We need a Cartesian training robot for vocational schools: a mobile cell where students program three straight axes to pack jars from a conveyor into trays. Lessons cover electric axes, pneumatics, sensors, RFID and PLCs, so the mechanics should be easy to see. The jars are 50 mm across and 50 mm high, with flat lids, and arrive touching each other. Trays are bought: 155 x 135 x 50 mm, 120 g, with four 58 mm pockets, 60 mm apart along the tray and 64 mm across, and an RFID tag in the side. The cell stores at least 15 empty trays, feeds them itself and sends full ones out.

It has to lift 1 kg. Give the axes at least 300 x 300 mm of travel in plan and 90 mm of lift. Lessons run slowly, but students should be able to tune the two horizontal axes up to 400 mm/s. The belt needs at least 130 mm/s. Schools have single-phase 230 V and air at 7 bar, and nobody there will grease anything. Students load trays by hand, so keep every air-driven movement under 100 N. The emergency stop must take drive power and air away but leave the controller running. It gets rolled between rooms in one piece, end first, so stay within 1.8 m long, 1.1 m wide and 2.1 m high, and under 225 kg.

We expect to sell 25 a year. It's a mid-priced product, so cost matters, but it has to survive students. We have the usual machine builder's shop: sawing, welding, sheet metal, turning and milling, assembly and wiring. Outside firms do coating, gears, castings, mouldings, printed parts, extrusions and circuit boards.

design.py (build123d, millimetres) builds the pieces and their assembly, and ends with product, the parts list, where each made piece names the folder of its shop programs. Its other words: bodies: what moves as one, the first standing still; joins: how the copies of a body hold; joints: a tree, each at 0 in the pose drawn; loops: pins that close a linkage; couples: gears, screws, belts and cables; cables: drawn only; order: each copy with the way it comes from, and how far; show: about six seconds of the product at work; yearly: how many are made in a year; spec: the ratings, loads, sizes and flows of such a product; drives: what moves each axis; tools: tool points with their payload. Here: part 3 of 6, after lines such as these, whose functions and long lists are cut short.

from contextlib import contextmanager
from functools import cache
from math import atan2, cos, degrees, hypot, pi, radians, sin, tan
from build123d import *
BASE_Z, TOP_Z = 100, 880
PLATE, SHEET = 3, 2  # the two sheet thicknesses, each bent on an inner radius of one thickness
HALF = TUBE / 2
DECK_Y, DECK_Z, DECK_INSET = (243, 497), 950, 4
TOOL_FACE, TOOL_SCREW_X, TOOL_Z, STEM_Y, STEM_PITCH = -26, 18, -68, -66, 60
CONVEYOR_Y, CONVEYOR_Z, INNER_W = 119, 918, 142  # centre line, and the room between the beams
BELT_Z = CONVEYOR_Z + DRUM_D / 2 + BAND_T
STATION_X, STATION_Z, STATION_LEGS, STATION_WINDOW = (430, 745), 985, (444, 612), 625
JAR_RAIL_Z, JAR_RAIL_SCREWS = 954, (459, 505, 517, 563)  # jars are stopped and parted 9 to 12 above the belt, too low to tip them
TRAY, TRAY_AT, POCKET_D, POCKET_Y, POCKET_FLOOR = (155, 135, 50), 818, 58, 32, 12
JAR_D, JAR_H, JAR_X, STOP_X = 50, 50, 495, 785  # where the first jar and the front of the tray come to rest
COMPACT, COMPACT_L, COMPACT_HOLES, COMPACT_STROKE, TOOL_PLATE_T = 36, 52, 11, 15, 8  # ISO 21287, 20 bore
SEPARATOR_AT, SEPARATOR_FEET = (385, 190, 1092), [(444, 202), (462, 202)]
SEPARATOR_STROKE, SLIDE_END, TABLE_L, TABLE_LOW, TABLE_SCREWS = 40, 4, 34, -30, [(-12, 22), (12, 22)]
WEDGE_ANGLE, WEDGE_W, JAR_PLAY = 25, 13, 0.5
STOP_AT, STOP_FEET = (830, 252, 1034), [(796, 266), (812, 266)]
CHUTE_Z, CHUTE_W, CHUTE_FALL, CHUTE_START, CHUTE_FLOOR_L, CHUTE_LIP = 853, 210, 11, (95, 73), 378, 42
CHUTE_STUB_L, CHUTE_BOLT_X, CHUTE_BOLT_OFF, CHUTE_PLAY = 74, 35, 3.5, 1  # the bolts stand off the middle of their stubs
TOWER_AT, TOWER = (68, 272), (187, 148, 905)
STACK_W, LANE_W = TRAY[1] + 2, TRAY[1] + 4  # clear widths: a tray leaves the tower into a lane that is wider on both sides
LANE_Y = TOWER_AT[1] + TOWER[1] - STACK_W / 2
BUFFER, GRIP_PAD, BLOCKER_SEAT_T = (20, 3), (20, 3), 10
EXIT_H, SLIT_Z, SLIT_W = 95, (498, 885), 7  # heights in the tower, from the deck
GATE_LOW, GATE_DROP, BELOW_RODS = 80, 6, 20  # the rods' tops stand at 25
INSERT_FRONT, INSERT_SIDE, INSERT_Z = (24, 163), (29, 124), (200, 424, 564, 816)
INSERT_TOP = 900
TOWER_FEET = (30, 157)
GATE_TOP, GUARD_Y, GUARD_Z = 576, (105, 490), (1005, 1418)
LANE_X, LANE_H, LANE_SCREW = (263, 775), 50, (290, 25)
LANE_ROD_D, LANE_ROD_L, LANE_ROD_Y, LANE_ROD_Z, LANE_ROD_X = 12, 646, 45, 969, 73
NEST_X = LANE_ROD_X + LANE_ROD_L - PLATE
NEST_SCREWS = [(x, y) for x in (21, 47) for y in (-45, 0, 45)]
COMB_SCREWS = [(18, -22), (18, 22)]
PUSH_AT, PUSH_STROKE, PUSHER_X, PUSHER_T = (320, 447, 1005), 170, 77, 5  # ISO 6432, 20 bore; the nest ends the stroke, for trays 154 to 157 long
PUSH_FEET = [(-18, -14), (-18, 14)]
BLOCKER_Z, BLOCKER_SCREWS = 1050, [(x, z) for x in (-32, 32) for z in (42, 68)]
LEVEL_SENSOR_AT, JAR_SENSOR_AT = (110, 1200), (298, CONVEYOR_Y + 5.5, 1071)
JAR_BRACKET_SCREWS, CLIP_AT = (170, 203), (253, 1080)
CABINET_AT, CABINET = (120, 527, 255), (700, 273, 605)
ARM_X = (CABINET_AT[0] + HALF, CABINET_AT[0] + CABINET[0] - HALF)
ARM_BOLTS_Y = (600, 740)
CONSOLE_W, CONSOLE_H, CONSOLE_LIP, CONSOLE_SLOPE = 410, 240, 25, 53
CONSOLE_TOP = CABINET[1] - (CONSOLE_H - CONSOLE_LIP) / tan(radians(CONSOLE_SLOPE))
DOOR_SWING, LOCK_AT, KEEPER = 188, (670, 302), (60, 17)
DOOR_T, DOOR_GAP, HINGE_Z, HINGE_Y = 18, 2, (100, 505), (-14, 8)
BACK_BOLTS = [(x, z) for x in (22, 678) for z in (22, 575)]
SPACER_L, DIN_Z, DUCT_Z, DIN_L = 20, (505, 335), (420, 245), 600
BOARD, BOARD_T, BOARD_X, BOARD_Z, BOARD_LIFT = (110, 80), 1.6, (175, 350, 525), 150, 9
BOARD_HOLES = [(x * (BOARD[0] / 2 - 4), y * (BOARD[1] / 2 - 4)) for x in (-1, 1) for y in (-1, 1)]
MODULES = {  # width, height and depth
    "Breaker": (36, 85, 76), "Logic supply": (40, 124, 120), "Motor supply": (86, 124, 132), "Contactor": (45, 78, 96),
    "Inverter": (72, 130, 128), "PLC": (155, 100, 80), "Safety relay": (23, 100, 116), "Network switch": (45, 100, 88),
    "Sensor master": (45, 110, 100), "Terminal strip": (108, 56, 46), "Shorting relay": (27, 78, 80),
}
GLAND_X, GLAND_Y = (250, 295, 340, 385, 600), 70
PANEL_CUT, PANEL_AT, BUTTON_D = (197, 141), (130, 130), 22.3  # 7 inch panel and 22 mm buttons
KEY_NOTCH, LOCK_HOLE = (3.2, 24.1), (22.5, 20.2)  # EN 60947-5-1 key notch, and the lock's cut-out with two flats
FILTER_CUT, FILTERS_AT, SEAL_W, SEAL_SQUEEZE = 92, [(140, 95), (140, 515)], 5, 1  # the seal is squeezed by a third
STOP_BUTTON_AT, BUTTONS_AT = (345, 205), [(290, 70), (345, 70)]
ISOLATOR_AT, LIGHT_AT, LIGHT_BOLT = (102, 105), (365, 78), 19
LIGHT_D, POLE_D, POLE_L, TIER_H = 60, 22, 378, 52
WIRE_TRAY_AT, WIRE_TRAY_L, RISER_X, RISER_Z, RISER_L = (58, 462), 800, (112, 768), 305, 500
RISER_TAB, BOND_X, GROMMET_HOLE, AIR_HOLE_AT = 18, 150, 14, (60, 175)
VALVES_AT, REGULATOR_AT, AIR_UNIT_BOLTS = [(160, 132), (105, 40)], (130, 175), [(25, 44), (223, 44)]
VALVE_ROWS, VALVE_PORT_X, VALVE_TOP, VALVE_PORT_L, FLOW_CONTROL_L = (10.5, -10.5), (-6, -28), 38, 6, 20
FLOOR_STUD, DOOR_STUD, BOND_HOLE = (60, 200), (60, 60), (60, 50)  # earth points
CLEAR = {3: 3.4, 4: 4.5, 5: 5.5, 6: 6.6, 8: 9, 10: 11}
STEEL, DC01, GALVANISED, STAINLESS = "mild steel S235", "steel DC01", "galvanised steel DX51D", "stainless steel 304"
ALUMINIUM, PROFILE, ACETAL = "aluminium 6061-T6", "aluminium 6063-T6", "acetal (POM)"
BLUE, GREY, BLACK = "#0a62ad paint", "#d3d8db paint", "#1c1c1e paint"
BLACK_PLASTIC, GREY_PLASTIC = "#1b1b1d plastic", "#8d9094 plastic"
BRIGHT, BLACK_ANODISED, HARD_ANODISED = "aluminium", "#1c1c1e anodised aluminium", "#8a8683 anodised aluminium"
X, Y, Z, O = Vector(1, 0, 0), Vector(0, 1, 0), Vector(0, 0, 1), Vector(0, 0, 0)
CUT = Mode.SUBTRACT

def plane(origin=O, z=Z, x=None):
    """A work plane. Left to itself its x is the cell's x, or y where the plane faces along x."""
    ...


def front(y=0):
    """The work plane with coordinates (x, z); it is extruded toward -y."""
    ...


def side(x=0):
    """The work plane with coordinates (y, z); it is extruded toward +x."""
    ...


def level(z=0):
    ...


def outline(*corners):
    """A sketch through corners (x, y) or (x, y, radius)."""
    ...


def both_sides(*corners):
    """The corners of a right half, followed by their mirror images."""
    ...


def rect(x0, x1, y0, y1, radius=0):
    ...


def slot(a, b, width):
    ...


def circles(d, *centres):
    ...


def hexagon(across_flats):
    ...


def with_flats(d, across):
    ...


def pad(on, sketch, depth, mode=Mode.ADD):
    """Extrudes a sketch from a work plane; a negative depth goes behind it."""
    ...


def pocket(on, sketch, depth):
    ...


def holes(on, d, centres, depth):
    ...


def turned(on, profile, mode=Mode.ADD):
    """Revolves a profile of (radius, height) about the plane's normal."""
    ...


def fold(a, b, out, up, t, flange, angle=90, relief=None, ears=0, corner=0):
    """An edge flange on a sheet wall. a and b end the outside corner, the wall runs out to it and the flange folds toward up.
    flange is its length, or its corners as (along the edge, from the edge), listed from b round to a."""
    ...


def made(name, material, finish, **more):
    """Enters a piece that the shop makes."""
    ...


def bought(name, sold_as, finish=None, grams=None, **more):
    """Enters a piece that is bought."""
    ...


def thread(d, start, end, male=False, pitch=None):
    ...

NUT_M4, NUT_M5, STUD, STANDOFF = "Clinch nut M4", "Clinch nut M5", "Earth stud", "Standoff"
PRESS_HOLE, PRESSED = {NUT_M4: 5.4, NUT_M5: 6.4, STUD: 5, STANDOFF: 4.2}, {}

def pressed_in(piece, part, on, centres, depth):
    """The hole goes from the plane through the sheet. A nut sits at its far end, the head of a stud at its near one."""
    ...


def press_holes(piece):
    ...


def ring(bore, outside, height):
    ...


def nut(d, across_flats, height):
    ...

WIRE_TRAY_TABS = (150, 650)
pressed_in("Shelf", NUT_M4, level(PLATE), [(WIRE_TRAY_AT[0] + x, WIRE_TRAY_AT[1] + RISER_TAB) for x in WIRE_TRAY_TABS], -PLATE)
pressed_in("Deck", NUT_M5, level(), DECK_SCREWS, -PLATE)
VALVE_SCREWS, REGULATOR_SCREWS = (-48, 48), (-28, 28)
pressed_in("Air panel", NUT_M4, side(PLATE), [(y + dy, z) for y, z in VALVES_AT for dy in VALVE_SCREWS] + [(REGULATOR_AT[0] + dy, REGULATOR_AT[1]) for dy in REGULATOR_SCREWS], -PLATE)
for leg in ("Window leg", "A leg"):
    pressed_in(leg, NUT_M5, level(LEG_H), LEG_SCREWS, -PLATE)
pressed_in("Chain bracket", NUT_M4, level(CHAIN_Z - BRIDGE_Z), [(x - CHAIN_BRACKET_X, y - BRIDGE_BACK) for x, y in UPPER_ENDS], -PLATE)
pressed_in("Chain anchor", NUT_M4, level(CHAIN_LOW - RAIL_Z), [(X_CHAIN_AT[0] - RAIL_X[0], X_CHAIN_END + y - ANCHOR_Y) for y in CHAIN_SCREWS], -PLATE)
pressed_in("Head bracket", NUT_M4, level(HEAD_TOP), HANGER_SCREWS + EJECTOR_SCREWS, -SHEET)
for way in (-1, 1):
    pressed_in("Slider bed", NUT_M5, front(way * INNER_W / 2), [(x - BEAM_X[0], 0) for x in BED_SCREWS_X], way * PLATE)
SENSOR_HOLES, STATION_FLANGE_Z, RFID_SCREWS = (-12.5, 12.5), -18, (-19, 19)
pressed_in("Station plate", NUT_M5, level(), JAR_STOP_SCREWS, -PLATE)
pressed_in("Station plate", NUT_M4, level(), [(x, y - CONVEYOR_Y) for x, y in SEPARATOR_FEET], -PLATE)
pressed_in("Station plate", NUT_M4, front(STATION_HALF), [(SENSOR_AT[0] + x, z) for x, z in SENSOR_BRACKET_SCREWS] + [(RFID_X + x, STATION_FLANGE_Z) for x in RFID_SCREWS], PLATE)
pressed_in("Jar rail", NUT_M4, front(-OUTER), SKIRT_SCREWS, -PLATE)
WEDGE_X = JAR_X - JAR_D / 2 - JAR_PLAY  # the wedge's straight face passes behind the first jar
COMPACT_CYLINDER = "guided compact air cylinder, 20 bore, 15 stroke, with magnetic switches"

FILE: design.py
DIAGONAL = [(-COMPACT_HOLES, COMPACT_HOLES), (COMPACT_HOLES, -COMPACT_HOLES)]
BASE_SCREWS = [(-x, z) for x, z in DIAGONAL]
FLANK_HOLES = [(-COMPACT_HOLES, 36), (COMPACT_HOLES, 14)]
TOOL_HOLES = [(0, -9), (0, 9)]
COMPACT_THREADS = [thread(5, (x, y, 0), (x, y, 9)) for x, y in DIAGONAL] + [thread(5, (x, -COMPACT / 2, z), (x, 9 - COMPACT / 2, z)) for x, z in FLANK_HOLES]


@bought("Compact cylinder", COMPACT_CYLINDER, BRIGHT, 130, threads=COMPACT_THREADS)
def make_compact_cylinder():
    """Stands on its base, with the rod toward +z."""
    half = COMPACT / 2
    with BuildPart() as body:
        pad(level(), rect(-half, half, -half, half, 3), COMPACT_L)
        holes(level(COMPACT_L), 10.1, [(0, 0)], -8)
        holes(level(COMPACT_L - 8), 15.1, [(0, 0)], -COMPACT_STROKE - 8)
        holes(level(), 5, DIAGONAL, 9)
        holes(front(-half), 5, FLANK_HOLES, -9)
    return body.part


COMPACT_FACE = COMPACT_L + 1 + TOOL_PLATE_T  # the tool plate's face when the rod is in


@bought("Compact piston", COMPACT_CYLINDER, "#77797c paint", 45, threads=[thread(4, (x, y, COMPACT_FACE), (x, y, COMPACT_FACE - TOOL_PLATE_T)) for x, y in TOOL_HOLES])
def make_compact_piston():
    half, low = COMPACT / 2 - 1, COMPACT_L - 16 - COMPACT_STROKE
    with BuildPart() as piston:
        turned(level(), [(0, low), (7.5, low), (7.5, low + 8), (5, low + 8), (5, COMPACT_L + 1), (0, COMPACT_L + 1)])
        pad(level(COMPACT_L + 1), rect(-half, half, -half, half, 3), TOOL_PLATE_T)
        holes(level(COMPACT_FACE), 4, TOOL_HOLES, -TOOL_PLATE_T)
    return piston.part


SLIDE_CYLINDER = "air slide with ball guide, 16 bore, 40 stroke, for 10 N m of tilt, with magnetic switches"
SLIDE_L = 2 * SLIDE_END + TABLE_L + SEPARATOR_STROKE


def slide_rail(play=0):
    """The section of the guide under the slide's body."""
    return outline(*both_sides((4 + play, -COMPACT / 2), (4 + play, play - 20), (7 + play, play - 20), (7 + play, -24 - play)))


@bought("Slide cylinder", SLIDE_CYLINDER, "#77797c paint", 330, threads=COMPACT_THREADS[:2])
def make_slide_cylinder():
    """Stands on its base, with the stroke along z and the table toward -y. Its balls aren't drawn"""
    half = COMPACT / 2
    with BuildPart() as body:
        pad(level(), rect(-half, half, -half, half, 3), SLIDE_L)
        pad(level(), slide_rail(), SLIDE_L)
        pad(level(), rect(-half, half, TABLE_LOW + 1, half, 3), SLIDE_END)
        pad(level(SLIDE_L), rect(-30, half + 4, TABLE_LOW - 10, 32, 3), -SLIDE_END)
        holes(level(), 5, DIAGONAL, 9)
    return body.part


@bought("Slide table", SLIDE_CYLINDER, "steel", 70, threads=[thread(4, (x, TABLE_LOW, z), (x, TABLE_LOW + 8, z)) for x, z in TABLE_SCREWS])
def make_slide_table():
    half = COMPACT / 2
    with BuildPart() as table:
        pad(level(), rect(-half, half, TABLE_LOW, -half - 0.5, 1), TABLE_L)
        pocket(level(), slide_rail(0.05), TABLE_L)
        holes(front(TABLE_LOW), 4, TABLE_SCREWS, -8)
    return table.part


COVER_WALL = 3


@made("Separator cover", "PETG", "#2b2b2d plastic")
def make_separator_cover():
    """Open below and toward the rear; drawn from the cylinder's axis. The switch's lamp shows through the slot in its top."""
    with BuildPart() as cover:
        pad(front(), rect(-25, 35, -45, 36, 3), -62)
        pocket(front(COVER_WALL), rect(COVER_WALL - 25, 35 - COVER_WALL, -50, 36 - COVER_WALL, 1), -62)
        pocket(level(36), slot((0, 10), (12, 10), 7), -COVER_WALL)
        holes(front(), CLEAR[5], BASE_SCREWS, -COVER_WALL)
    return cover.part


@made("Separator bracket", STEEL, BLUE)
def make_separator_bracket():
    """Holds the slide to the left of its feet, so that the raised cups have 300 of Y clear."""
    x, y, z = SEPARATOR_AT
    low, x0, x1 = STATION_Z - z, SEPARATOR_FEET[0][0] - x - 8, SEPARATOR_FEET[1][0] - x + 8
    with BuildPart() as bracket:
        pad(front(), outline((x0, low), (x1, low), (x1, -24, 8), (35, -24, 4), (35, 22, 4), (-22, 22, 4), (-22, -24, 4), (x0, -75, 3)), -PLATE)
        fold((x0, 0, low), (x1, 0, low), -Z, Y, PLATE, 22, corner=3)
        holes(front(), CLEAR[5], BASE_SCREWS, -PLATE)
        holes(level(low), CLEAR[4], [(u - x, v - y) for u, v in SEPARATOR_FEET], PLATE)
    return bracket.part


SEPARATOR_Y = SEPARATOR_AT[1] + PLATE + COVER_WALL + SLIDE_END + SEPARATOR_STROKE  # the table's front edge, when the separator is open


@made("Separator", STEEL, BLUE)
def make_separator():
    """Hangs from the slide's table and reaches under the station plate. The wedge's point passes behind the first jar, and its one flank
    sets the second back to the stem pitch."""
    low, (x0, x1), half = JAR_RAIL_Z - SEPARATOR_AT[2], (-COMPACT / 2, 41), COMPACT / 2
    face, tip = WEDGE_X - SEPARATOR_AT[0] - x0, SEPARATOR_Y + PLATE - CONVEYOR_Y - JAR_D / 2 - 2 * JAR_PLAY
    shoulder, root, back = tip - WEDGE_W / tan(radians(WEDGE_ANGLE)), tip - SEPARATOR_STROKE - 1, 37
    wedge = [(x1 - x0, back, 2), (face, back, 3), (face, tip + 1, 0.3), (face - WEDGE_W, shoulder + 1, 5), (face - WEDGE_W, root, 2), (0, root, 8)]
    with BuildPart() as finger:
        pad(front(), outline((x0, low), (x1, low), (x1, -75), (half, -50), (half, TABLE_LOW), (x0, TABLE_LOW)), -PLATE)
        fold((-half, 0, TABLE_LOW), (half, 0, TABLE_LOW), Z, Y, PLATE, TABLE_L - 4, corner=3)
        fold((x0, PLATE, low), (x1, PLATE, low), -Z, -Y, PLATE, wedge)
        holes(level(TABLE_LOW), CLEAR[4], TABLE_SCREWS, -PLATE)
    return finger.part


@made("Stop cover", "PETG", "#2b2b2d plastic")
def make_stop_cover():
    """Open below and toward the rear; drawn from the cylinder's axis."""
    with BuildPart() as cover:
        pad(front(), rect(-30, 30, -31, 48, 3), -76)
        pocket(front(COVER_WALL), rect(COVER_WALL - 30, 30 - COVER_WALL, -40, 48 - COVER_WALL, 1), -76)
        holes(front(), CLEAR[5], BASE_SCREWS, -COVER_WALL)
    return cover.part


@made("Stop bracket", STEEL, BLUE)
def make_stop_bracket():
    x, y, z = STOP_AT
    low, x0, x1 = DECK_Z - z, STOP_FEET[0][0] - x - 7, STOP_FEET[1][0] - x + 7
    with BuildPart() as bracket:
        pad(front(), outline((x0, low), (x1, low), (x1, -22, 5), (24, -22, 5), (24, 32, 5), (x0, 32, 5)), -PLATE)
        fold((x0, 0, low), (x1, 0, low), -Z, Y, PLATE, 22, corner=3)
        holes(front(), CLEAR[5], BASE_SCREWS, -PLATE)
        holes(level(low), CLEAR[5], [(u - x, v - y) for u, v in STOP_FEET], PLATE)
    return bracket.part


STOP_Y = STOP_AT[1] + PLATE + COVER_WALL + COMPACT_FACE + COMPACT_STROKE


@made("Tray stop", STEEL, BLACK)
def make_tray_stop():
    """As the cylinder draws in, its nose comes over the belt in front of the tray, by 8 at least. Drawn from the cylinder's axis.."""
    low, (x0, x1) = BELT_Z + 20 - STOP_AT[2], (-8, 20)
    reach, face = STOP_Y + PLATE - CONVEYOR_Y - TRAY[1] / 2 - 4, STOP_X - STOP_AT[0] - x0
    with BuildPart() as stop:
        pad(front(), outline((x0, low), (x1, low), (x1, 17, 3), (-17, 17, 3), (-17, -17, 3), (x0, -26)), -PLATE)
        fold((x0, PLATE, low), (x1, PLATE, low), -Z, -Y, PLATE, [(x1 - x0, reach - 22, 6), (face + 12, reach, 3), (face, reach, 1), (face, reach - 22, 3), (0, reach - 40)])
        holes(front(), CLEAR[4], TOOL_HOLES, -PLATE)
    return stop.part


@bought("Tray", "moulded tray for four jars of 50", "#f1eb96 plastic", 120, material="PP", prop=True)
def make_tray():
    """The cups lift it by the land between its pockets, one at the middle and one a stem pitch from it."""
    length, w, h = TRAY
    with BuildPart() as tray:
        pad(level(), rect(-length / 2, length / 2, -w / 2, w / 2, 4), h)
        holes(level(h), POCKET_D, [(x * STEM_PITCH / 2, y * POCKET_Y) for x in (-1, 1) for y in (-1, 1)], POCKET_FLOOR - h)
        pocket(level(h), rect(5 - length / 2, length / 2 - 5, 5 - w / 2, w / 2 - 5, 24), -6)
    return tray.part


# ---------------------------------------------------------------- chute
FALL = Vector(cos(radians(CHUTE_FALL)), 0, -sin(radians(CHUTE_FALL)))
RISE = Vector(-FALL.Z, 0, FALL.X)
CHUTE_ARM = TOP_Z + PLATE - CHUTE_Z
STUB_Y = (PLATE + CHUTE_PLAY + HALF, CHUTE_W - PLATE - HALF)
CHUTE_FRONT_BOLT, CHUTE_REAR_BOLT = (CHUTE_BOLT_X, STUB_Y[0] - CHUTE_BOLT_OFF), (CHUTE_BOLT_X, TOP_Z - HALF + CHUTE_BOLT_OFF - CHUTE_Z)


def chute_side(way):
    """y = 0 is the outer face. The tab folds toward way and lies on a stub of the frame."""
    toe = Vector(CHUTE_START[0], 0, CHUTE_START[1]) + FALL * CHUTE_FLOOR_L
    lip = toe + RISE * CHUTE_LIP
    pad(front(), outline((1, -2), (toe.X - 0.5, -2, 5), (lip.X, lip.Z), (CHUTE_START[0], 112, 8), (CHUTE_START[0], CHUTE_ARM, 18), (1, CHUTE_ARM)), -way * PLATE)
    fold((1, 0, CHUTE_ARM), (CHUTE_STUB_L, 0, CHUTE_ARM), Z, Y * way, PLATE, 24, corner=3)


@made("Chute front", STEEL, BLUE)
def make_chute_front():
    with BuildPart() as wall:
        chute_side(1)
        holes(level(CHUTE_ARM), CLEAR[6], [CHUTE_FRONT_BOLT], -PLATE)
    return wall.part


@made("Chute rear", STEEL, BLUE)
def make_chute_rear():
    """Its bolt goes in from behind, clear of the conveyor above. Bolt."""
    with BuildPart() as wall:
        chute_side(-1)
        holes(front(), CLEAR[6], [CHUTE_REAR_BOLT], PLATE)
    return wall.part


@made("Chute floor", STEEL, BLUE)
def make_chute_floor():
    w = CHUTE_W - 2 * PLATE
    with BuildPart() as floor:
        pad(level(), rect(0, CHUTE_FLOOR_L, 0, w), PLATE)
        fold((CHUTE_FLOOR_L, 0, 0), (CHUTE_FLOOR_L, w, 0), X, Z, PLATE, CHUTE_LIP)
    return floor.part

# ---------------------------------------------------------------- magazine
@made("Tower", STEEL, BLUE)
def make_tower():
    """Front and both sides; the slits show the height of the stack. Drawn from its front left corner on the deck."""
    w, deep, h = TOWER
    with BuildPart() as tower:
        pad(front(), rect(0, w, 0, h), -PLATE)
        fold((0, 0, 0), (0, 0, h), -X, Y, PLATE, deep)
        fold((w, 0, EXIT_H), (w, 0, h), X, Y, PLATE, deep, relief=EXIT_H)
        fold((14, PLATE, 0), (w - 14, PLATE, 0), -Z, -Y, PLATE, 26, corner=4)
        pocket(front(), slot((w / 2, SLIT_Z[0]), (w / 2, SLIT_Z[1]), SLIT_W), -PLATE)
        pocket(side(), slot((deep / 2 + 3, SLIT_Z[0]), (deep / 2 + 3, SLIT_Z[1]), SLIT_W), w)
        holes(front(), CLEAR[5], [(x, z) for x in INSERT_FRONT for z in INSERT_Z[2:]], -PLATE)
        holes(side(), CLEAR[5], [(y, z) for y in INSERT_SIDE for z in INSERT_Z[::3]], PLATE)
        holes(side(w), CLEAR[5], [(y, z) for y in INSERT_SIDE for z in INSERT_Z], -PLATE)
        holes(level(), CLEAR[5], [(x, -15) for x in TOWER_FEET], PLATE)
    return tower.part


LEVEL_SENSOR = (LEVEL_SENSOR_AT[0] - TOWER_AT[0], LEVEL_SENSOR_AT[1] - DECK_Z)


@made("Tower back", STEEL, BLUE)
def make_tower_back():
    """With the slot that guides the pusher, and the windows for the blocker and the level sensor. The slot's lower lip lies
    under the rods' tops, so no tray can lodge on it.."""
    w, _, h = TOWER
    push, block = PUSH_AT[2] - DECK_Z, BLOCKER_Z - DECK_Z
    with BuildPart() as back:
        pad(front(), outline((-12, 0), (w + 7, 0), (w + 7, GATE_LOW - GATE_DROP), (w + 1, GATE_LOW), (w + 1, h), (0, h), (0, 180), (-12, 150)), -PLATE)
        fold((-12, 0, 0), (w + 7, 0, 0), -Z, Y, PLATE, 30, corner=4)
        pocket(front(), rect(PUSHER_X - TOWER_AT[0] - 6, PUSHER_X - TOWER_AT[0] + PUSH_STROKE + PUSHER_T + 3, BELOW_RODS, push + 13.5, 2), -PLATE)
        pocket(front(), rect(w / 2 - 19, w / 2 + 19, block - 19, block + 19, 3), -PLATE)
        holes(front(), 3, [(LEVEL_SENSOR[0], LEVEL_SENSOR[1] + z) for z in SENSOR_HOLES], -PLATE)
        holes(front(), 10, [LEVEL_SENSOR], -PLATE)
        holes(level(), CLEAR[5], [(x, 18) for x in TOWER_FEET], PLATE)
    return back.part


def insert_bar(t, low, heights):
    """Narrows the tower to the tray's size."""
    with BuildPart() as bar:
        pad(level(low), rect(-10, 10, 0, t), INSERT_TOP - low)
        holes(front(), 5, [(0, z) for z in heights], -t)
    return bar.part


@made("Insert front bar", ALUMINIUM, BRIGHT)
def make_insert_front_bar():
    """It reaches below the rods, so that it guides the lowest tray too."""
    return insert_bar(TOWER[1] - PLATE - STACK_W, BELOW_RODS, INSERT_Z[2:])


@made("Insert end bar", ALUMINIUM, BRIGHT)
def make_insert_end_bar():
    return insert_bar(12, EXIT_H, INSERT_Z)


@made("Tower gate", STEEL, BLUE)
def make_tower_gate():
    """Hangs below the tower's wall, and slides on its slots to set the exit from 49 to 70 above the rods."""
    deep = TOWER[1]
    with BuildPart() as gate:
        pad(side(), rect(6, deep, GATE_LOW, GATE_TOP, 2), SHEET)
        pocket(side(), slot((deep / 2 + 3, SLIT_Z[0]), (deep / 2 + 3, GATE_TOP + 10), SLIT_W), SHEET)
        for y in INSERT_SIDE:
            for z in INSERT_Z[:3]:
                pocket(side(), slot((y, z + GATE_DROP), (y, z + GATE_LOW - EXIT_H), CLEAR[5]), SHEET)
    return gate.part


GUARD_NUTS = [(y, JAR_SENSOR_AT[2]) for y in JAR_BRACKET_SCREWS] + [CLIP_AT]
pressed_in("Guard", NUT_M4, side(PLATE), [(y - TOWER_AT[1], z - DECK_Z) for y, z in GUARD_NUTS], -PLATE)


@made("Guard", STEEL, BLUE)
def make_guard():
    """Keeps hands in the magazine clear of the gantry; drawn from the tower's corner."""
    y0, y1 = (y - TOWER_AT[1] for y in GUARD_Y)
    z0, z1 = (z - DECK_Z for z in GUARD_Z)
    with BuildPart() as guard:
        pad(side(), outline((y0, z0, 5), (4, z0, 12), (4, 160, 5), (y1, 160, 5), (y1, z1, 5), (y0, z1, 5)), PLATE)
        holes(side(), CLEAR[5], [(y, z) for y in INSERT_SIDE for z in INSERT_Z[:2]], PLATE)
        press_holes("Guard")
    return guard.part


@made("Lane", STEEL, BLUE)
def make_lane():
    """Leads the trays from the tower to the nest; y = 0 is its centre line."""
    (x0, x1), half = LANE_X, LANE_W / 2 + PLATE
    with BuildPart() as lane:
        pad(level(), rect(x0, x1, -half, half), PLATE)
        for way in (-1, 1):
            fold((x0, way * half, 0), (x1, way * half, 0), Y * way, Z, PLATE, LANE_H, corner=8)
        holes(level(), CLEAR[5], [(LANE_SCREW[0], y * LANE_SCREW[1]) for y in (-1, 1)] + [(NEST_X + x, y) for x, y in NEST_SCREWS], PLATE)
    return lane.part


ROD_SPIGOT = 8
ROD_SEATS = (-LANE_ROD_Y, -25, 25, LANE_ROD_Y)  # the inner pair is for pallets


@made("Lane rod", "stainless steel 303", "stainless steel")
def make_lane_rod():
    r, s, end = LANE_ROD_D / 2, ROD_SPIGOT / 2, LANE_ROD_L
    with BuildPart() as rod:
        half = [(s - 0.5, 0), (s, 0.5), (s, PLATE), (r - 0.5, PLATE), (r, PLATE + 0.5)]
        turned(level(), [(0, 0), *half, *[(radius, end - z) for radius, z in reversed(half)], (0, end)])
    return rod.part


@made("Rod comb", STEEL, BLUE)
def make_rod_comb():
    """Holds the rods' ends inside the tower.."""
    with BuildPart() as comb:
        pad(level(), outline((0, -58), (28, -58, 4), (28, 58, 4), (0, 58)), PLATE)
        fold((0, -58, 0), (0, 58, 0), -X, Z, PLATE, 32, corner=4)
        holes(side(), ROD_SPIGOT + 0.5, [(y, LANE_ROD_Z - DECK_Z) for y in ROD_SEATS], PLATE)
        holes(level(), CLEAR[5], COMB_SCREWS, PLATE)
    return comb.part


@made("Nest", STEEL, BLUE)
def make_nest():
    """Its buffer stops the third tray of the row under the gantry. It slides back on its wing screws to free the rods."""
    with BuildPart() as nest:
        pad(level(), outline((0, -62), (59, -62, 4), (59, 62, 4), (0, 62)), PLATE)
        fold((0, -62, 0), (0, 62, 0), -X, Z, PLATE, LANE_H - PLATE, corner=8)
        holes(side(), ROD_SPIGOT + 0.5, [(y, LANE_ROD_Z - DECK_Z - PLATE) for y in ROD_SEATS], PLATE)
        for x, y in NEST_SCREWS:
            pocket(level(), slot((x, y), (x - 4, y), CLEAR[5]), PLATE)
    return nest.part


ROUND_CYLINDER = "round air cylinder ISO 6432, 20 bore, 170 stroke, with magnetic switches"
PUSH_BODY, PUSH_NOSE = PUSH_STROKE + 68, 20
PUSH_TIP = PUSHER_X - 5 - PUSH_AT[0]


@bought("Push cylinder", ROUND_CYLINDER, "stainless steel", 260, threads=[thread(22, O, (-PUSH_NOSE, 0, 0), male=True, pitch=1.5)])
def make_push_cylinder():
    """x = 0 is the shoulder behind the threaded nose."""
    with BuildPart() as body:
        turned(side(), [(4.05, -PUSH_NOSE), (11, -PUSH_NOSE), (11, 0), (13.5, 0), (13.5, 22), (10.7, 22), (10.7, PUSH_BODY - 22), (13.5, PUSH_BODY - 22), (13.5, PUSH_BODY), (0, PUSH_BODY), (0, PUSH_STROKE + 44), (10, PUSH_STROKE + 44), (10, 24), (4.05, 24)])
        pad(level(10), circles(11, (11, 0), (PUSH_BODY - 11, 0)), 18)
    return body.part


@bought("Push piston", ROUND_CYLINDER, "chrome", 130, threads=[thread(8, (PUSH_TIP, 0, 0), (PUSH_TIP + 24, 0, 0), male=True)])
def make_push_piston():
    with BuildPart() as piston:
        turned(side(), [(0, PUSH_TIP), (4, PUSH_TIP), (4, 24), (9.95, 24), (9.95, 44), (0, 44)])
    return piston.part


@bought("Nose nut", "cylinder nose nut M22x1.5", "zinc steel", 25, threads=[thread(22, O, (0, 0, 8), pitch=1.5)])
def make_nose_nut():
    return nut(22, 30, 8)


@made("Cylinder foot", STEEL, BLUE)
def make_cylinder_foot():
    h = PUSH_AT[2] - DECK_Z
    with BuildPart() as foot:
        pad(side(), outline((-22, 0), (22, 0), (22, h + 20, 12), (-22, h + 20, 12)), -PLATE)
        fold((0, -22, 0), (0, 22, 0), -Z, -X, PLATE, 28, corner=4)
        holes(side(), 22.3, [(0, h)], -PLATE)
        holes(level(), CLEAR[5], PUSH_FEET, PLATE)
    return foot.part


@made("Pusher", STAINLESS, "stainless steel")
def make_pusher():
    """Reaches through the tower's back, behind the lowest tray."""
    tip, root, low = LANE_Y - 55 - PUSH_AT[1], TOWER_AT[1] + TOWER[1] - 6 - PUSH_AT[1], DECK_Z + BELOW_RODS + 0.5 - PUSH_AT[2]
    with BuildPart() as pusher:
        pad(side(), outline((tip, -13, 5), (root, -13, 5), (root, low, 2), (-10, low, 5), (12, -13, 5), (12, 13, 5), (tip, 13, 5)), PUSHER_T)
        holes(side(), 8.4, [(0, 0)], PUSHER_T)
    return pusher.part


BLOCKER_BASE = COMPACT_FACE + GRIP_PAD[1] + 2  # base of the cylinder, behind the tower's back
BLOCKER_PLATE = (44, 31, 81)  # half width, and heights above the cylinder's axis


@made("Blocker seat", STEEL, BLUE)
def make_blocker_seat():
    """Welded on the tower's back, so that the wing screws end outside the stack.."""
    half, z0, z1 = BLOCKER_PLATE
    with BuildPart() as seat:
        pad(front(), rect(-half, half, z0, z1), -BLOCKER_SEAT_T)
        holes(front(), 5, BLOCKER_SCREWS, -BLOCKER_SEAT_T)
    return seat.part


@made("Blocker bracket", STEEL, BLUE)
def make_blocker_bracket():
    """Drawn from where the cylinder's axis passes the face of its seat.."""
    low, (half, z0, z1) = COMPACT / 2, BLOCKER_PLATE
    with BuildPart() as bracket:
        pad(front(), outline((-22, low), (22, low), (22, z0), (half, z0, 3), (half, z1, 5), (-half, z1, 5), (-half, z0, 3), (-22, z0)), -PLATE)
        fold((-22, 0, low), (22, 0, low), -Z, Y, PLATE, 56, corner=4)
        holes(front(), CLEAR[5], BLOCKER_SCREWS, -PLATE)
        holes(level(low), CLEAR[5], [(-x, BLOCKER_BASE - PLATE - BLOCKER_SEAT_T - z) for x, z in FLANK_HOLES], PLATE)
    return bracket.part


VALVE_PORTS = [(x, y) for y in VALVE_ROWS for x in VALVE_PORT_X]


@bought("Valve block", "manifold with two 5/2 solenoid valves 24 V 1 W, ports M5", "#76787b paint", 320, threads=[thread(5, (x, y, VALVE_TOP), (x, y, VALVE_TOP - VALVE_PORT_L)) for x, y in VALVE_PORTS])
def make_valve_block():
    """Lies on z = 0."""
    with BuildPart() as block:
        pad(level(), rect(-55, 55, -21, 21, 2), 13)
        for y in VALVE_ROWS:
            pad(level(13), rect(-42, 20, y - 9, y + 9, 1), VALVE_TOP - 13)
            pad(level(13), rect(20, 42, y - 8, y + 8, 2), 30)
        holes(level(VALVE_TOP), 5, VALVE_PORTS, -VALVE_PORT_L)
        holes(level(), CLEAR[4], [(x, 0) for x in VALVE_SCREWS], 13)
    return block.part


@bought("Flow control", "one-way flow control valve M5 with push-in fitting for 4 mm tube, throttling from tube to thread", "#c9ccd0 paint", 9, material="brass C360", threads=[thread(5, O, (0, 0, -4), male=True)])
def make_flow_control():
    """In each working port of a valve."""
    with BuildPart() as control:
        pad(level(), hexagon(9), 4)
        turned(level(), [(0, -4), (2.5, -4), (2.5, 0), (4.5, 0), (4.5, 4), (5, 4), (5, FLOW_CONTROL_L), (0, FLOW_CONTROL_L)])
        pad(front(), circles(6, (0, FLOW_CONTROL_L / 2)), -11)
        holes(level(-4), 2, [(0, 0)], FLOW_CONTROL_L + 4)
    return control.part


@bought("Branch regulator", "manifold regulator with key-locked setting, set to 2.5 bar, with a through port at line pressure and push-in fittings", "#76787b paint", 110)
def make_branch_regulator():
    """Lies on z = 0. The air passes along x."""
    with BuildPart() as block:
        pad(level(), rect(-35, 35, -12, 12, 2), 13)
        pad(level(13), rect(-20, 20, -12, 12, 2), 27)
        pad(level(40), circles(12, (-10, 0), (10, 0)), 8)
        pad(plane((0, 12, 26), Y), circles(20), 22)
        holes(level(), CLEAR[4], [(x, 0) for x in REGULATOR_SCREWS], 13)
    return block.part


@bought("Air service unit", "shut-off, filter-regulator with gauge and 24 V dump valve, G1/4, 7 bar", "#5e6165 paint", 1100, threads=[thread(6, (0, y, z), (-10, y, z)) for y, z in AIR_UNIT_BOLTS])
def make_air_service_unit():
    """Hangs on the outside of the air panel.."""
    (y0, z), (y1, _) = AIR_UNIT_BOLTS
    with BuildPart() as unit:
        pad(side(), rect(y0 - 10, y1 + 10, z - 12, z + 12, 3), -10)
        pad(side(-5), rect(90, 210, z, z + 105, 3), -4)
        for y in (110, 150, 190):
            pad(side(-5), rect(y - 19.5, y + 19.5, z + 55, z + 100, 3), -37)
            pad(level(z + 100), circles(28, (-22, y)), 30)
        turned(plane((-24, 150, 0)), [(0, z - 15), (16, z - 15, 10), (16, z + 55), (0, z + 55)])
        pad(side(-42), circles(36, (150, z + 78)), -12)
        turned(plane((-24, 209, z + 66), Y), [(1.5, 0), (7, 0), (7, 8), (5, 10), (5, 24), (1.5, 24)])  # plug for the shop's air hose
        pocket(side(), rect(y0 + 10, y1 - 10, z - 12, z + 12), -5)
        holes(side(), 6, AIR_UNIT_BOLTS, -10)
    return unit.part


# ---------------------------------------------------------------- cabinet, drawn from its lower left corner on the conveyor's side
RISER_TABS = (50, 450)
HINGE_SCREWS = (-14, 14)
DIN_SCREWS, EARTH_AT = (-290, 290), (640, 70)
pressed_in("Cabinet shell", NUT_M4, front(), [(x + RISER_TAB - CABINET_AT[0], RISER_Z + z - CABINET_AT[2]) for x in RISER_X for z in RISER_TABS], -PLATE)
pressed_in("Cabinet shell", NUT_M4, side(), [(CABINET[1] + DOOR_GAP + HINGE_Y[0], z + dz) for z in HINGE_Z for dz in HINGE_SCREWS], PLATE)
pressed_in("Cabinet floor", STUD, level(), [FLOOR_STUD], PLATE)
pressed_in("Door", NUT_M4, side(), [(HINGE_Y[1], z + dz) for z in HINGE_Z for dz in HINGE_SCREWS], SHEET)
pressed_in("Door", STUD, front(DOOR_T), [DOOR_STUD], SHEET)
pressed_in("Backplate", NUT_M4, front(PLATE), [(CABINET[0] / 2 + x, z) for x in DIN_SCREWS for z in DIN_Z + DUCT_Z], PLATE)
pressed_in("Backplate", NUT_M5, front(PLATE), [EARTH_AT], PLATE)
pressed_in("Backplate", STANDOFF, front(), [(x + dx, BOARD_Z + dz) for x in BOARD_X for dx, dz in BOARD_HOLES], -PLATE)


@made("Cabinet shell", DC01, GREY)
def make_cabinet_shell():
    w, deep, h = CABINET
    with BuildPart() as shell:
        pad(front(), rect(0, w, 0, h), -PLATE)
        fold((0, 0, 0), (0, 0, h), -X, Y, PLATE, deep)
        fold((w, 0, 0), (w, 0, h), X, Y, PLATE, deep)
        fold((w, deep, LOCK_AT[1] - KEEPER[0] / 2), (w, deep, LOCK_AT[1] + KEEPER[0] / 2), Y, -X, PLATE, KEEPER[1], corner=3)
        holes(front(), CLEAR[6], BACK_BOLTS, -PLATE)
        press_holes("Cabinet shell")
        for spot in FILTERS_AT:
            pocket(side(), Pos(*spot) * rect(-FILTER_CUT / 2, FILTER_CUT / 2, -FILTER_CUT / 2, FILTER_CUT / 2, 1), PLATE)
    return shell.part


@bought("Vent filter", "snap-in cabinet filter with louvres, cut-out 92 x 92, IP54", "#d3d8db plastic", 90, material="ABS")
def make_vent_filter():
    """z = 0 is the wall's face, and y is up. Its mat isn't drawn.."""
    half = FILTER_CUT / 2
    with BuildPart() as vent:
        pad(level(), rect(-half - 8, half + 8, -half - 8, half + 8, 4), 6)
        pad(level(), rect(-half, half, -half, half, 1), -12)
        pocket(level(), rect(2 - half, half - 2, 2 - half, half - 2), -12)
        for y in range(-36, 37, 12):
            pocket(side(6 - half), outline((y, 0), (y + 6, 0), (y, 6), (y - 6, 6)), FILTER_CUT - 12)
        for x in (-25, 25):  # catches behind the sheet
            for way in (-1, 1):
                pad(side(x - 6), outline((way * half, -PLATE), (way * (half + 0.6), -PLATE), (way * half, -PLATE - 5)), 12)
    return vent.part


def cabinet_end():
    w, deep, _ = CABINET
    pad(level(), outline((PLATE, PLATE, PLATE), (w - PLATE, PLATE, PLATE), (w - PLATE, deep), (PLATE, deep)), PLATE)


@made("Cabinet floor", DC01, GREY)
def make_cabinet_floor():
    with BuildPart() as floor:
        cabinet_end()
        holes(level(), CLEAR[6], [(x - CABINET_AT[0], y - CABINET_AT[1]) for x in ARM_X for y in ARM_BOLTS_Y], PLATE)
        holes(level(), 20.5, [(x, GLAND_Y) for x in GLAND_X], PLATE)
        holes(level(), GROMMET_HOLE, [BOND_HOLE], PLATE)
        press_holes("Cabinet floor")
    return floor.part


@made("Cabinet roof", DC01, GREY)
def make_cabinet_roof():
    w, deep, _ = CABINET
    with BuildPart() as roof:
        cabinet_end()
        pocket(level(), rect(w - CONSOLE_W + 25, w - 25, 40, deep - 30, 15), PLATE)  # open to the console
    return roof.part


@made("Door", DC01, GREY)
def make_door():
    """y = 0 is the rim of its pan."""
    w, _, h = CABINET
    bend = 2 * SHEET
    with BuildPart() as door:
        pad(front(DOOR_T), rect(0, w, 2, h), SHEET)
        for x, out in ((0, -X), (w, X)):
            fold((x, DOOR_T, 2 + bend), (x, DOOR_T, h - bend), out, -Y, SHEET, DOOR_T, relief=bend, ears=1.5)
        for z, out in ((2, -Z), (h, Z)):
            fold((bend, DOOR_T, z), (w - bend, DOOR_T, z), out, -Y, SHEET, DOOR_T, relief=bend, ears=1.5)
        press_holes("Door")
        pocket(front(DOOR_T), Pos(*LOCK_AT) * with_flats(*LOCK_HOLE), SHEET)
    return door.part


@bought("Door seal", "self-adhesive edge seal, EPDM sponge, as a frame 700 x 605", "black rubber", 40, material="EPDM")
def make_door_seal():
    """On the door's rim."""
    w, _, h = CABINET
    with BuildPart() as seal:
        pad(front(), rect(0, w, 0, h), DOOR_GAP + SEAL_SQUEEZE)
        pad(front(), rect(SHEET, w - SHEET, 2 + SHEET, h - SHEET), -3)
        pocket(front(3), rect(SEAL_W, w - SEAL_W, 2 + SEAL_W, h - SEAL_W), DOOR_GAP + 4)
    return seal.part


HINGE, HINGE_PIN = "cabinet hinge 40, zinc", (-6, -1)


@bought("Hinge leaf", HINGE, "zinc steel", 25)
def make_hinge_leaf():
    """The leaf on the cabinet, with the outer knuckles and the pin; drawn from the door's rim."""
    with BuildPart() as leaf:
        pad(side(), rect(-22, -6, -20, 20), -3)
        pad(level(-20), outline((-3, -9), (-3, -6), HINGE_PIN, (-8, -4)), 40)
        pad(level(-20), circles(9, HINGE_PIN), 40)
        pocket(level(-10.1), rect(-12, 0, -6, 5), 20.2)
        pad(level(-20), circles(4, HINGE_PIN), 40)
        holes(side(), CLEAR[4], [(HINGE_Y[0], z) for z in HINGE_SCREWS], -3)
    return leaf.part


@bought("Door leaf", HINGE, "zinc steel", 20)
def make_door_leaf():
    with BuildPart() as leaf:
        pad(side(), rect(3.6, 14, -20, 20), -3)
        pad(level(-10), outline((-3, 6), (0, 6), (0, 1), (HINGE_PIN[0], -2)), 20)
        pad(level(-10), circles(9, HINGE_PIN), 20)
        holes(level(-10), 4.1, [HINGE_PIN], 20)
        holes(side(), CLEAR[4], [(HINGE_Y[1], z) for z in HINGE_SCREWS], -3)
    return leaf.part


@made("Backplate", GALVANISED, "zinc steel")
def make_backplate():
    (x0, z0), (x1, z1) = BACK_BOLTS[0], BACK_BOLTS[-1]
    with BuildPart() as plate:
        pad(front(), rect(x0 - 10, x1 + 10, z0 - 10, z1 + 10, 5), -PLATE)
        holes(front(), CLEAR[6], BACK_BOLTS, -PLATE)
        press_holes("Backplate")
    return plate.part


@bought("Spacer", "hexagon spacer M6 x 20, tapped through", "zinc steel", 10, threads=[thread(6, O, (0, 0, SPACER_L))])
def make_spacer():
    return nut(6, 10, SPACER_L)


@bought(STANDOFF, "STANDOFF M3x12")
def make_standoff():
    return ring(3, PRESS_HOLE[STANDOFF], PLATE + BOARD_LIFT)


@bought("DIN rail", "top-hat rail EN 60715, 35 x 7.5", "zinc steel", 190)
def make_din_rail():
    with BuildPart() as rail:
        pad(side(-DIN_L / 2), outline(*both_sides((13.5, 0), (13.5, 6.5), (17.5, 6.5), (17.5, 7.5), (12.5, 7.5), (12.5, 1))), DIN_L)
        holes(level(), CLEAR[4], [(x, 0) for x in DIN_SCREWS], 1)
    return rail.part


@bought("Wiring duct", "slotted wiring duct 30 x 40", GREY_PLASTIC, 170, material="PVC")
def make_wiring_duct():
    with BuildPart() as duct:
        pad(side(-DIN_L / 2), outline(*both_sides((15, 0), (15, 40), (13.5, 40), (13.5, 2))), DIN_L)
        with BuildSketch(front(15)):
            with Locations((0, 26)):
                with GridLocations(25, 0, 23, 1):
                    Rectangle(10, 30)
        extrude(amount=30, mode=CUT)
        holes(level(), CLEAR[4], [(x, 0) for x in DIN_SCREWS], 2)
    return duct.part


def din_module(w, h, deep):
    """A housing that clips on a top-hat rail, with a terminal step above and below.."""
    step = min(0.18 * h, 16)
    with BuildPart() as module:
        pad(side(-w / 2), outline(*both_sides((0, 7.5), (17.6, 7.5), (17.6, 6.4), (17, 6.4), (18, 4), (h / 2, 4), (h / 2, 0.7 * deep), (h / 2 - step, 0.7 * deep), (h / 2 - step, deep))), w)
        with BuildSketch(level(0.7 * deep)):
            with GridLocations(9, h - step, int(w // 9), 2):
                Circle(2.2)
        extrude(amount=-3, mode=CUT)
    return module.part


@bought("Breaker", "circuit breaker 230 V, 2 poles, C10, with 30 mA earth leakage trip", "#e6e6e2 plastic", 260)
def make_breaker():
    return din_module(*MODULES["Breaker"])


@bought("Logic supply", "power supply 230 V to 24 V 5 A", "#aeb2b6 paint", 620)
def make_logic_supply():
    return din_module(*MODULES["Logic supply"])


@bought("Motor supply", "power supply 230 V to 36 V 13 A", "#aeb2b6 paint", 1500)
def make_motor_supply():
    return din_module(*MODULES["Motor supply"])


@bought("Contactor", "contactor 3 poles 12 A with mirror contact, coil 24 V", "#3d4045 plastic", 480)
def make_contactor():
    return din_module(*MODULES["Contactor"])


@bought("Inverter", "variable-speed drive 230 V 0.18 kW with safe torque off", "#3d4045 plastic", 900)
def make_inverter():
    return din_module(*MODULES["Inverter"])


@bought("PLC", "compact PLC 24 V, 22 inputs, 18 outputs, 3 pulse channels, Ethernet", "#4a5560 plastic", 620)
def make_plc():
    return din_module(*MODULES["PLC"])


@bought("Safety relay", "two-channel emergency stop relay 24 V, monitored reset, four safety contacts", "#e8c21c plastic", 200)
def make_safety_relay():
    return din_module(*MODULES["Safety relay"])


@bought("Shorting relay", "relay 24 V, four changeover contacts 6 A, on a socket", "#3d4045 plastic", 110)
def make_shorting_relay():
    return din_module(*MODULES["Shorting relay"])


@bought("Network switch", "Ethernet switch 24 V, 5 ports", "#4a5560 plastic", 170)
def make_network_switch():
    return din_module(*MODULES["Network switch"])


@bought("Sensor master", "IO-Link master 24 V, 4 ports", "#e87a1e plastic", 250)
def make_sensor_master():
    return din_module(*MODULES["Sensor master"])


@bought("Terminal strip", "20 spring terminals 2.5 mm2, with earth terminals", GREY_PLASTIC, 240)
def make_terminal_strip():
    return din_module(*MODULES["Terminal strip"])


@made("Stepper board", "FR4", "#1d6b3a plastic")
def make_stepper_board():
    w, h = BOARD
    with BuildPart() as board:
        pad(level(), rect(-w / 2, w / 2, -h / 2, h / 2), BOARD_T)
        holes(level(), 3.2, BOARD_HOLES, BOARD_T)
    return board.part


def gland_body(bore):
    with BuildPart() as part:
        pad(level(), hexagon(27), 6)
        turned(level(), [(0, -12), (10, -12), (10, 6), (13, 6), (13, 22, 4), (0, 22)])
        holes(level(-12), bore, [(0, 0)], 34)
    return part.part


GLAND_THREAD = [thread(20, O, (0, 0, -12), male=True, pitch=1.5)]


@bought("Gland", "conduit gland M20x1.5", BLACK_PLASTIC, 14, material="PA6", threads=GLAND_THREAD)
def make_gland():
    return gland_body(16.5)


@bought("Cord gland", "cable gland M20x1.5 with cord grip, for 6 to 12 mm", BLACK_PLASTIC, 14, material="PA6", threads=GLAND_THREAD)
def make_cord_gland():
    return gland_body(8.2)


@bought("Gland nut", "gland lock nut M20x1.5", BLACK_PLASTIC, 3, material="PA6", threads=[thread(20, O, (0, 0, 6), pitch=1.5)])
def make_gland_nut():
    return nut(20, 26, 6)


# The console is drawn from its lower left corner on the cabinet's roof.
UPHILL = Vector(0, -cos(radians(CONSOLE_SLOPE)), sin(radians(CONSOLE_SLOPE)))
DESK = Plane((CONSOLE_W, CABINET[1], CONSOLE_LIP), -X, (-X).cross(UPHILL))  # the sloping face, as the operator sees it
LIGHT_BOLTS = [(-LIGHT_BOLT, 0), (LIGHT_BOLT, 0)]
pressed_in("Console", NUT_M4, level(CONSOLE_H), [(LIGHT_AT[0] + x, LIGHT_AT[1] + y) for x, y in LIGHT_BOLTS], -PLATE)


def on_desk(at):
    return (CONSOLE_W - at[0], at[1])


@made("Console", DC01, GREY)
def make_console():
    x0, x1, deep = PLATE, CONSOLE_W - PLATE, CABINET[1]
    slope = (CONSOLE_H - CONSOLE_LIP) / UPHILL.Z
    with BuildPart() as console:
        pad(level(CONSOLE_H), rect(x0, x1, 0, CONSOLE_TOP), -PLATE)
        fold((x0, 0, CONSOLE_H), (x1, 0, CONSOLE_H), -Y, -Z, PLATE, CONSOLE_H)
        fold((x0, CONSOLE_TOP, CONSOLE_H), (x1, CONSOLE_TOP, CONSOLE_H), Y, -Z, PLATE, slope, angle=CONSOLE_SLOPE)
        fold((x0, deep, CONSOLE_LIP), (x1, deep, CONSOLE_LIP), -UPHILL, -DESK.z_dir, PLATE, CONSOLE_LIP, angle=90 - CONSOLE_SLOPE)
        u, v = on_desk(PANEL_AT)
        pocket(DESK, rect(u - PANEL_CUT[0] / 2, u + PANEL_CUT[0] / 2, v - PANEL_CUT[1] / 2, v + PANEL_CUT[1] / 2, 1), -PLATE)
        holes(DESK, BUTTON_D, [on_desk(at) for at in [STOP_BUTTON_AT, *BUTTONS_AT]], -PLATE)
        holes(level(CONSOLE_H), GROMMET_HOLE, [LIGHT_AT], -PLATE)
        press_holes("Console")
    return console.part


def console_side():
    pad(side(), outline((0, 0), (CABINET[1], 0), (CABINET[1], CONSOLE_LIP, 4), (CONSOLE_TOP, CONSOLE_H, 4), (0, CONSOLE_H, 4)), PLATE)


@made("Console left", DC01, GREY)
def make_console_left():
    with BuildPart() as wall:
        console_side()
    return wall.part


@made("Console right", DC01, GREY)
def make_console_right():
    with BuildPart() as wall:
        console_side()
        holes(side(), BUTTON_D, [ISOLATOR_AT], PLATE)
        pocket(side(), Pos(*ISOLATOR_AT) * rect(-KEY_NOTCH[0] / 2, KEY_NOTCH[0] / 2, 0, KEY_NOTCH[1] - BUTTON_D / 2), PLATE)
    return wall.part


@bought("Touch panel", "7 inch colour touch panel 24 V, with spring catches", "#33373c plastic", 800)
def make_touch_panel():
    w, h = PANEL_CUT[0] / 2, PANEL_CUT[1] / 2
    with BuildPart() as panel:
        pad(level(), rect(-w - 8.5, w + 8.5, -h - 8.5, h + 8.5, 4), 6)
        pocket(level(6), rect(-77, 77, -38, 48), -0.8)
        pad(level(), rect(-w, w, -h, h, 1), -39)
        for x in (-60, 60):  # spring catches behind the sheet
            pad(side(x - 8), outline(*both_sides((h + 0.6, -PLATE), (h, -PLATE - 5))), 16)
    return panel.part


BUSH = [thread(22, O, (0, 0, -14), male=True, pitch=1.5)]


def panel_bush(length):
    """The threaded neck and the contact block of a 22 mm panel device."""
    turned(level(), [(0, 0), (11, 0), (11, -14), (10, -14), (10, -length), (0, -length)])


@bought("Panel nut", "ring nut M22x1.5 for panel devices", BLACK_PLASTIC, 3, material="PA6", threads=[thread(22, O, (0, 0, 6), pitch=1.5)])
def make_panel_nut():
    return nut(22, 27, 6)


@bought("Emergency stop", "emergency stop button 22 mm, two normally closed contacts", "#d0202c plastic", 70, threads=BUSH)
def make_emergency_stop():
    with BuildPart() as button:
        panel_bush(45)
        turned(level(), [(0, 0), (15, 0), (15, 12), (10, 14), (10, 22), (20, 24), (20, 36, 8), (0, 38)])
    return button.part


@bought("Push button", "lit push button 22 mm, 24 V, for reset and start", "#2c63b5 plastic", 40, threads=BUSH)
def make_push_button():
    with BuildPart() as button:
        panel_bush(42)
        turned(level(), [(0, 0), (14.5, 0), (14.5, 10, 2), (11, 10), (11, 8), (0, 8)])
    return button.part


ISOLATOR = "lockable isolator 230 V 20 A, 2 poles"


@bought("Isolator", ISOLATOR, "#e2c63a plastic", 130, threads=BUSH)
def make_isolator():
    with BuildPart() as isolator:
        panel_bush(55)
        pad(level(), rect(-32, 32, -32, 32, 4), 8)
        pad(level(), rect(-1.5, 1.5, 0, 12.7), 0.2 - PLATE)  # the key that keeps it from turning
    return isolator.part


@bought("Isolator handle", ISOLATOR, "#d0304a plastic", 20)
def make_isolator_handle():
    with BuildPart() as handle:
        turned(level(8), [(0, 0), (25, 0), (22, 12), (0, 12)])
        pad(front(6), outline((-26, 20), (34, 20), (40, 42, 4), (-20, 38, 4)), 12)
    return handle.part


CABINET_LOCK, LOCK_GRIP = "quarter-turn cabinet lock 22 mm", DOOR_T + DOOR_GAP + PLATE


@bought("Door lock", CABINET_LOCK, "chrome", 40, threads=BUSH)
def make_door_lock():
    with BuildPart() as lock:
        pad(level(), with_flats(22, 20), -14)
        pad(level(), circles(20), 0.1 - LOCK_GRIP)
        turned(level(), [(0, 0), (14, 0), (12, 5), (0, 5)])
        holes(level(5), 8.1, [(0, 0)], -LOCK_GRIP - 5)
        holes(level(5), 13, [(0, 0)], -5)
    return lock.part


@bought("Lock spindle", CABINET_LOCK, "chrome", 12, threads=[thread(4, (0, 0, -LOCK_GRIP - 3), (0, 0, 6 - LOCK_GRIP))])
def make_lock_spindle():
    with BuildPart() as spindle:
        turned(level(), [(0, 3), (6, 3), (6, 0.1), (4, 0.1), (4, -LOCK_GRIP), (0, -LOCK_GRIP)])
        pad(level(-LOCK_GRIP), rect(-2.7, 2.7, -2.7, 2.7), -3)
        holes(level(-LOCK_GRIP - 3), 4, [(0, 0)], 9)
    return spindle.part


@bought("Lock cam", "cam 24 for a quarter-turn lock", "zinc steel", 8)
def make_lock_cam():
    """The ramps on its edges draw the door onto its seal.."""
    with BuildPart() as cam:
        pad(level(-LOCK_GRIP), slot((0, 0), (17, 0), 14), -3)
        pocket(level(-LOCK_GRIP), rect(-2.75, 2.75, -2.75, 2.75), -3)
        for way in (-1, 1):
            pocket(side(10), outline((2 * way, -LOCK_GRIP), (7 * way, -LOCK_GRIP), (7 * way, -LOCK_GRIP - 2)), 14)
    return cam.part


@bought("Mains plug", "mains plug 230 V 16 A with earth", BLACK_PLASTIC, 50)
def make_mains_plug():
    with BuildPart() as plug:
        turned(side(), [(0, 0), (6, 0), (8, 20), (18, 32), (18, 55), (0, 55)])
        pad(side(55), circles(4.8, (-9.5, 0), (9.5, 0)), 19)
    return plug.part


STACK_LIGHT = "stack light 60 mm, 24 V LED, clear, red and green, on a pole"
LIGHT_BASE_H = 120


@bought("Light pole", STACK_LIGHT, BRIGHT, 190)
def make_light_pole():
    with BuildPart() as pole:
        turned(level(), [(6, 3), (9, 3), (9, 0), (25, 0), (25, 5), (14, 5), (13, 24), (POLE_D / 2, 24), (POLE_D / 2, POLE_L), (6, POLE_L)])
        holes(level(), CLEAR[4], LIGHT_BOLTS, 5)
    return pole.part


@bought("Light base", STACK_LIGHT, "#4c4f54 plastic", 170)
def make_light_base():
    r = LIGHT_D / 2
    with BuildPart() as base:
        turned(level(), [(0, 0), (14, 0), (16, 20), (r + 1, 22, 4), (r + 1, 85), (r, 87), (r, LIGHT_BASE_H), (0, LIGHT_BASE_H)])
        holes(front(-r - 1), 9, [(0, 33)], -5)  # the screw that locks it on the pole
        pad(front(4 - r), circles(5.5, (0, 33)), 2.5)
    return base.part


def light_tier():
    r = LIGHT_D / 2
    with BuildPart() as tier:
        turned(level(), [(0, 0), (r, 0), (r, 11), (r - 1, 12), (r, 13), (r, TIER_H - 1), (r - 1, TIER_H), (0, TIER_H)])
    return tier.part


@bought("Green tier", STACK_LIGHT, "#17b060 plastic", 60)
def make_green_tier():
    return light_tier()


@bought("Red tier", STACK_LIGHT, "#cf0f30 plastic", 60)
def make_red_tier():
    return light_tier()


@bought("Clear tier", STACK_LIGHT, "#dcdcdc plastic", 60)
def make_clear_tier():
    return light_tier()


@bought("Light cap", STACK_LIGHT, "#4c4f54 plastic", 40)
def make_light_cap():
    r = LIGHT_D / 2
    with BuildPart() as cap:
        turned(level(), [(0, 0), (r, 0), (r, 17), (r + 5, 18), (r + 5, 22), (0, 24)])
    return cap.part


def wire_tray(length, tabs):
    """Welded mesh along x, lying on z = 0, with two fixing tabs."""
    wire, half, high = 4, 30, 35
    with BuildPart() as tray:
        pad(side(), circles(wire, (-10, 5), (10, 5), (3 - half, high - 3), (half - 3, high - 3)), length)
        hoop = outline(*both_sides((half + 2, 0, 8), (half + 2, high), (half - 2, high), (half - 2, wire, 4)))
        for x in range(0, length + 1, 100):
            pad(side(min(max(x - 1.5, 1), length - 4)), hoop, 3)
        for x in tabs:
            pad(level(), rect(x - 12, x + 12, -11, RISER_TAB + 7, 2), 2)
            pad(level(2), rect(x - 12, x + 12, -11, 11), 2)
        holes(level(), CLEAR[4], [(x, RISER_TAB) for x in tabs], 2)
    return tray.part


@bought("Shelf wire tray", "wire mesh cable tray 60 x 35, 800 long", "zinc steel", 480)
def make_shelf_wire_tray():
    return wire_tray(WIRE_TRAY_L, WIRE_TRAY_TABS)


@bought("Riser wire tray", "wire mesh cable tray 60 x 35, 500 long", "zinc steel", 310)
def make_riser_wire_tray():
    return wire_tray(RISER_L, RISER_TABS)


# ---------------------------------------------------------------- where each copy goes, in the order of assembly
PLACES, SCREWS, BODIES, JOINS, ORDER = {}, {}, {"frame": []}, [], [[]]
HERE = Location()


def at(origin=O, z=Z, x=None):
    return Location(plane(origin, z, x))


def facing(frame, way):
    """A direction of that frame, in the cell."""
    return [round(v, 4) for v in (frame * Pos(way)).position - frame.position]


def place(name, where, body="frame"):
    PLACES.setdefault(name, []).append(where)
    copy = f"{name}-{len(PLACES[name])}"
    BODIES.setdefault(body, []).append(copy)
    return copy


def step(copies, way, frame=HERE, **more):
    """way is the side that they come from, or a list of moves from their place outward."""
    if way is None:
        route = {}
    elif isinstance(way, list):
        route = {"path": [facing(frame, move) for move in way]}
    else:
        route = {"from": facing(frame, way), "travel": 40}
    ORDER[-1].append({"put": list(copies), **route, **more})
    return copies

def put(name, where, way=None, body="frame", frame=HERE, **more):
    if name not in PRESSED:
        return step([place(name, frame * where, body)], way, frame, **more)[0]
    copy = place(name, frame * where, body)
    with aside(f"{copy} with its nuts", way, frame, **more):
        step([copy], None)
        for part, on, centres, depth in PRESSED[name]:
            far, out = part in (NUT_M4, NUT_M5), on.z_dir * (1 if depth > 0 else -1)
            seats = [Location(on) * Pos(x, y, depth * far) * Rot(180 * (depth < 0), 0, 0) for x, y in centres]
            join("press", copy, *put_all(part, seats, out if far else -out, body, frame * where, travel=14))
    return copy


def put_all(name, wheres, way, body="frame", frame=HERE, **more):
    return step([place(name, frame * where, body) for where in wheres], way, frame, **more)


@contextmanager
def aside(name, way, frame=HERE, **more):
    """A group that is built on the bench and then fitted as one."""
    ORDER.append([])
    yield
    steps = ORDER.pop()
    ORDER[0].append({"group": name, "steps": steps})
    step(["@" + name], way, frame, **more)
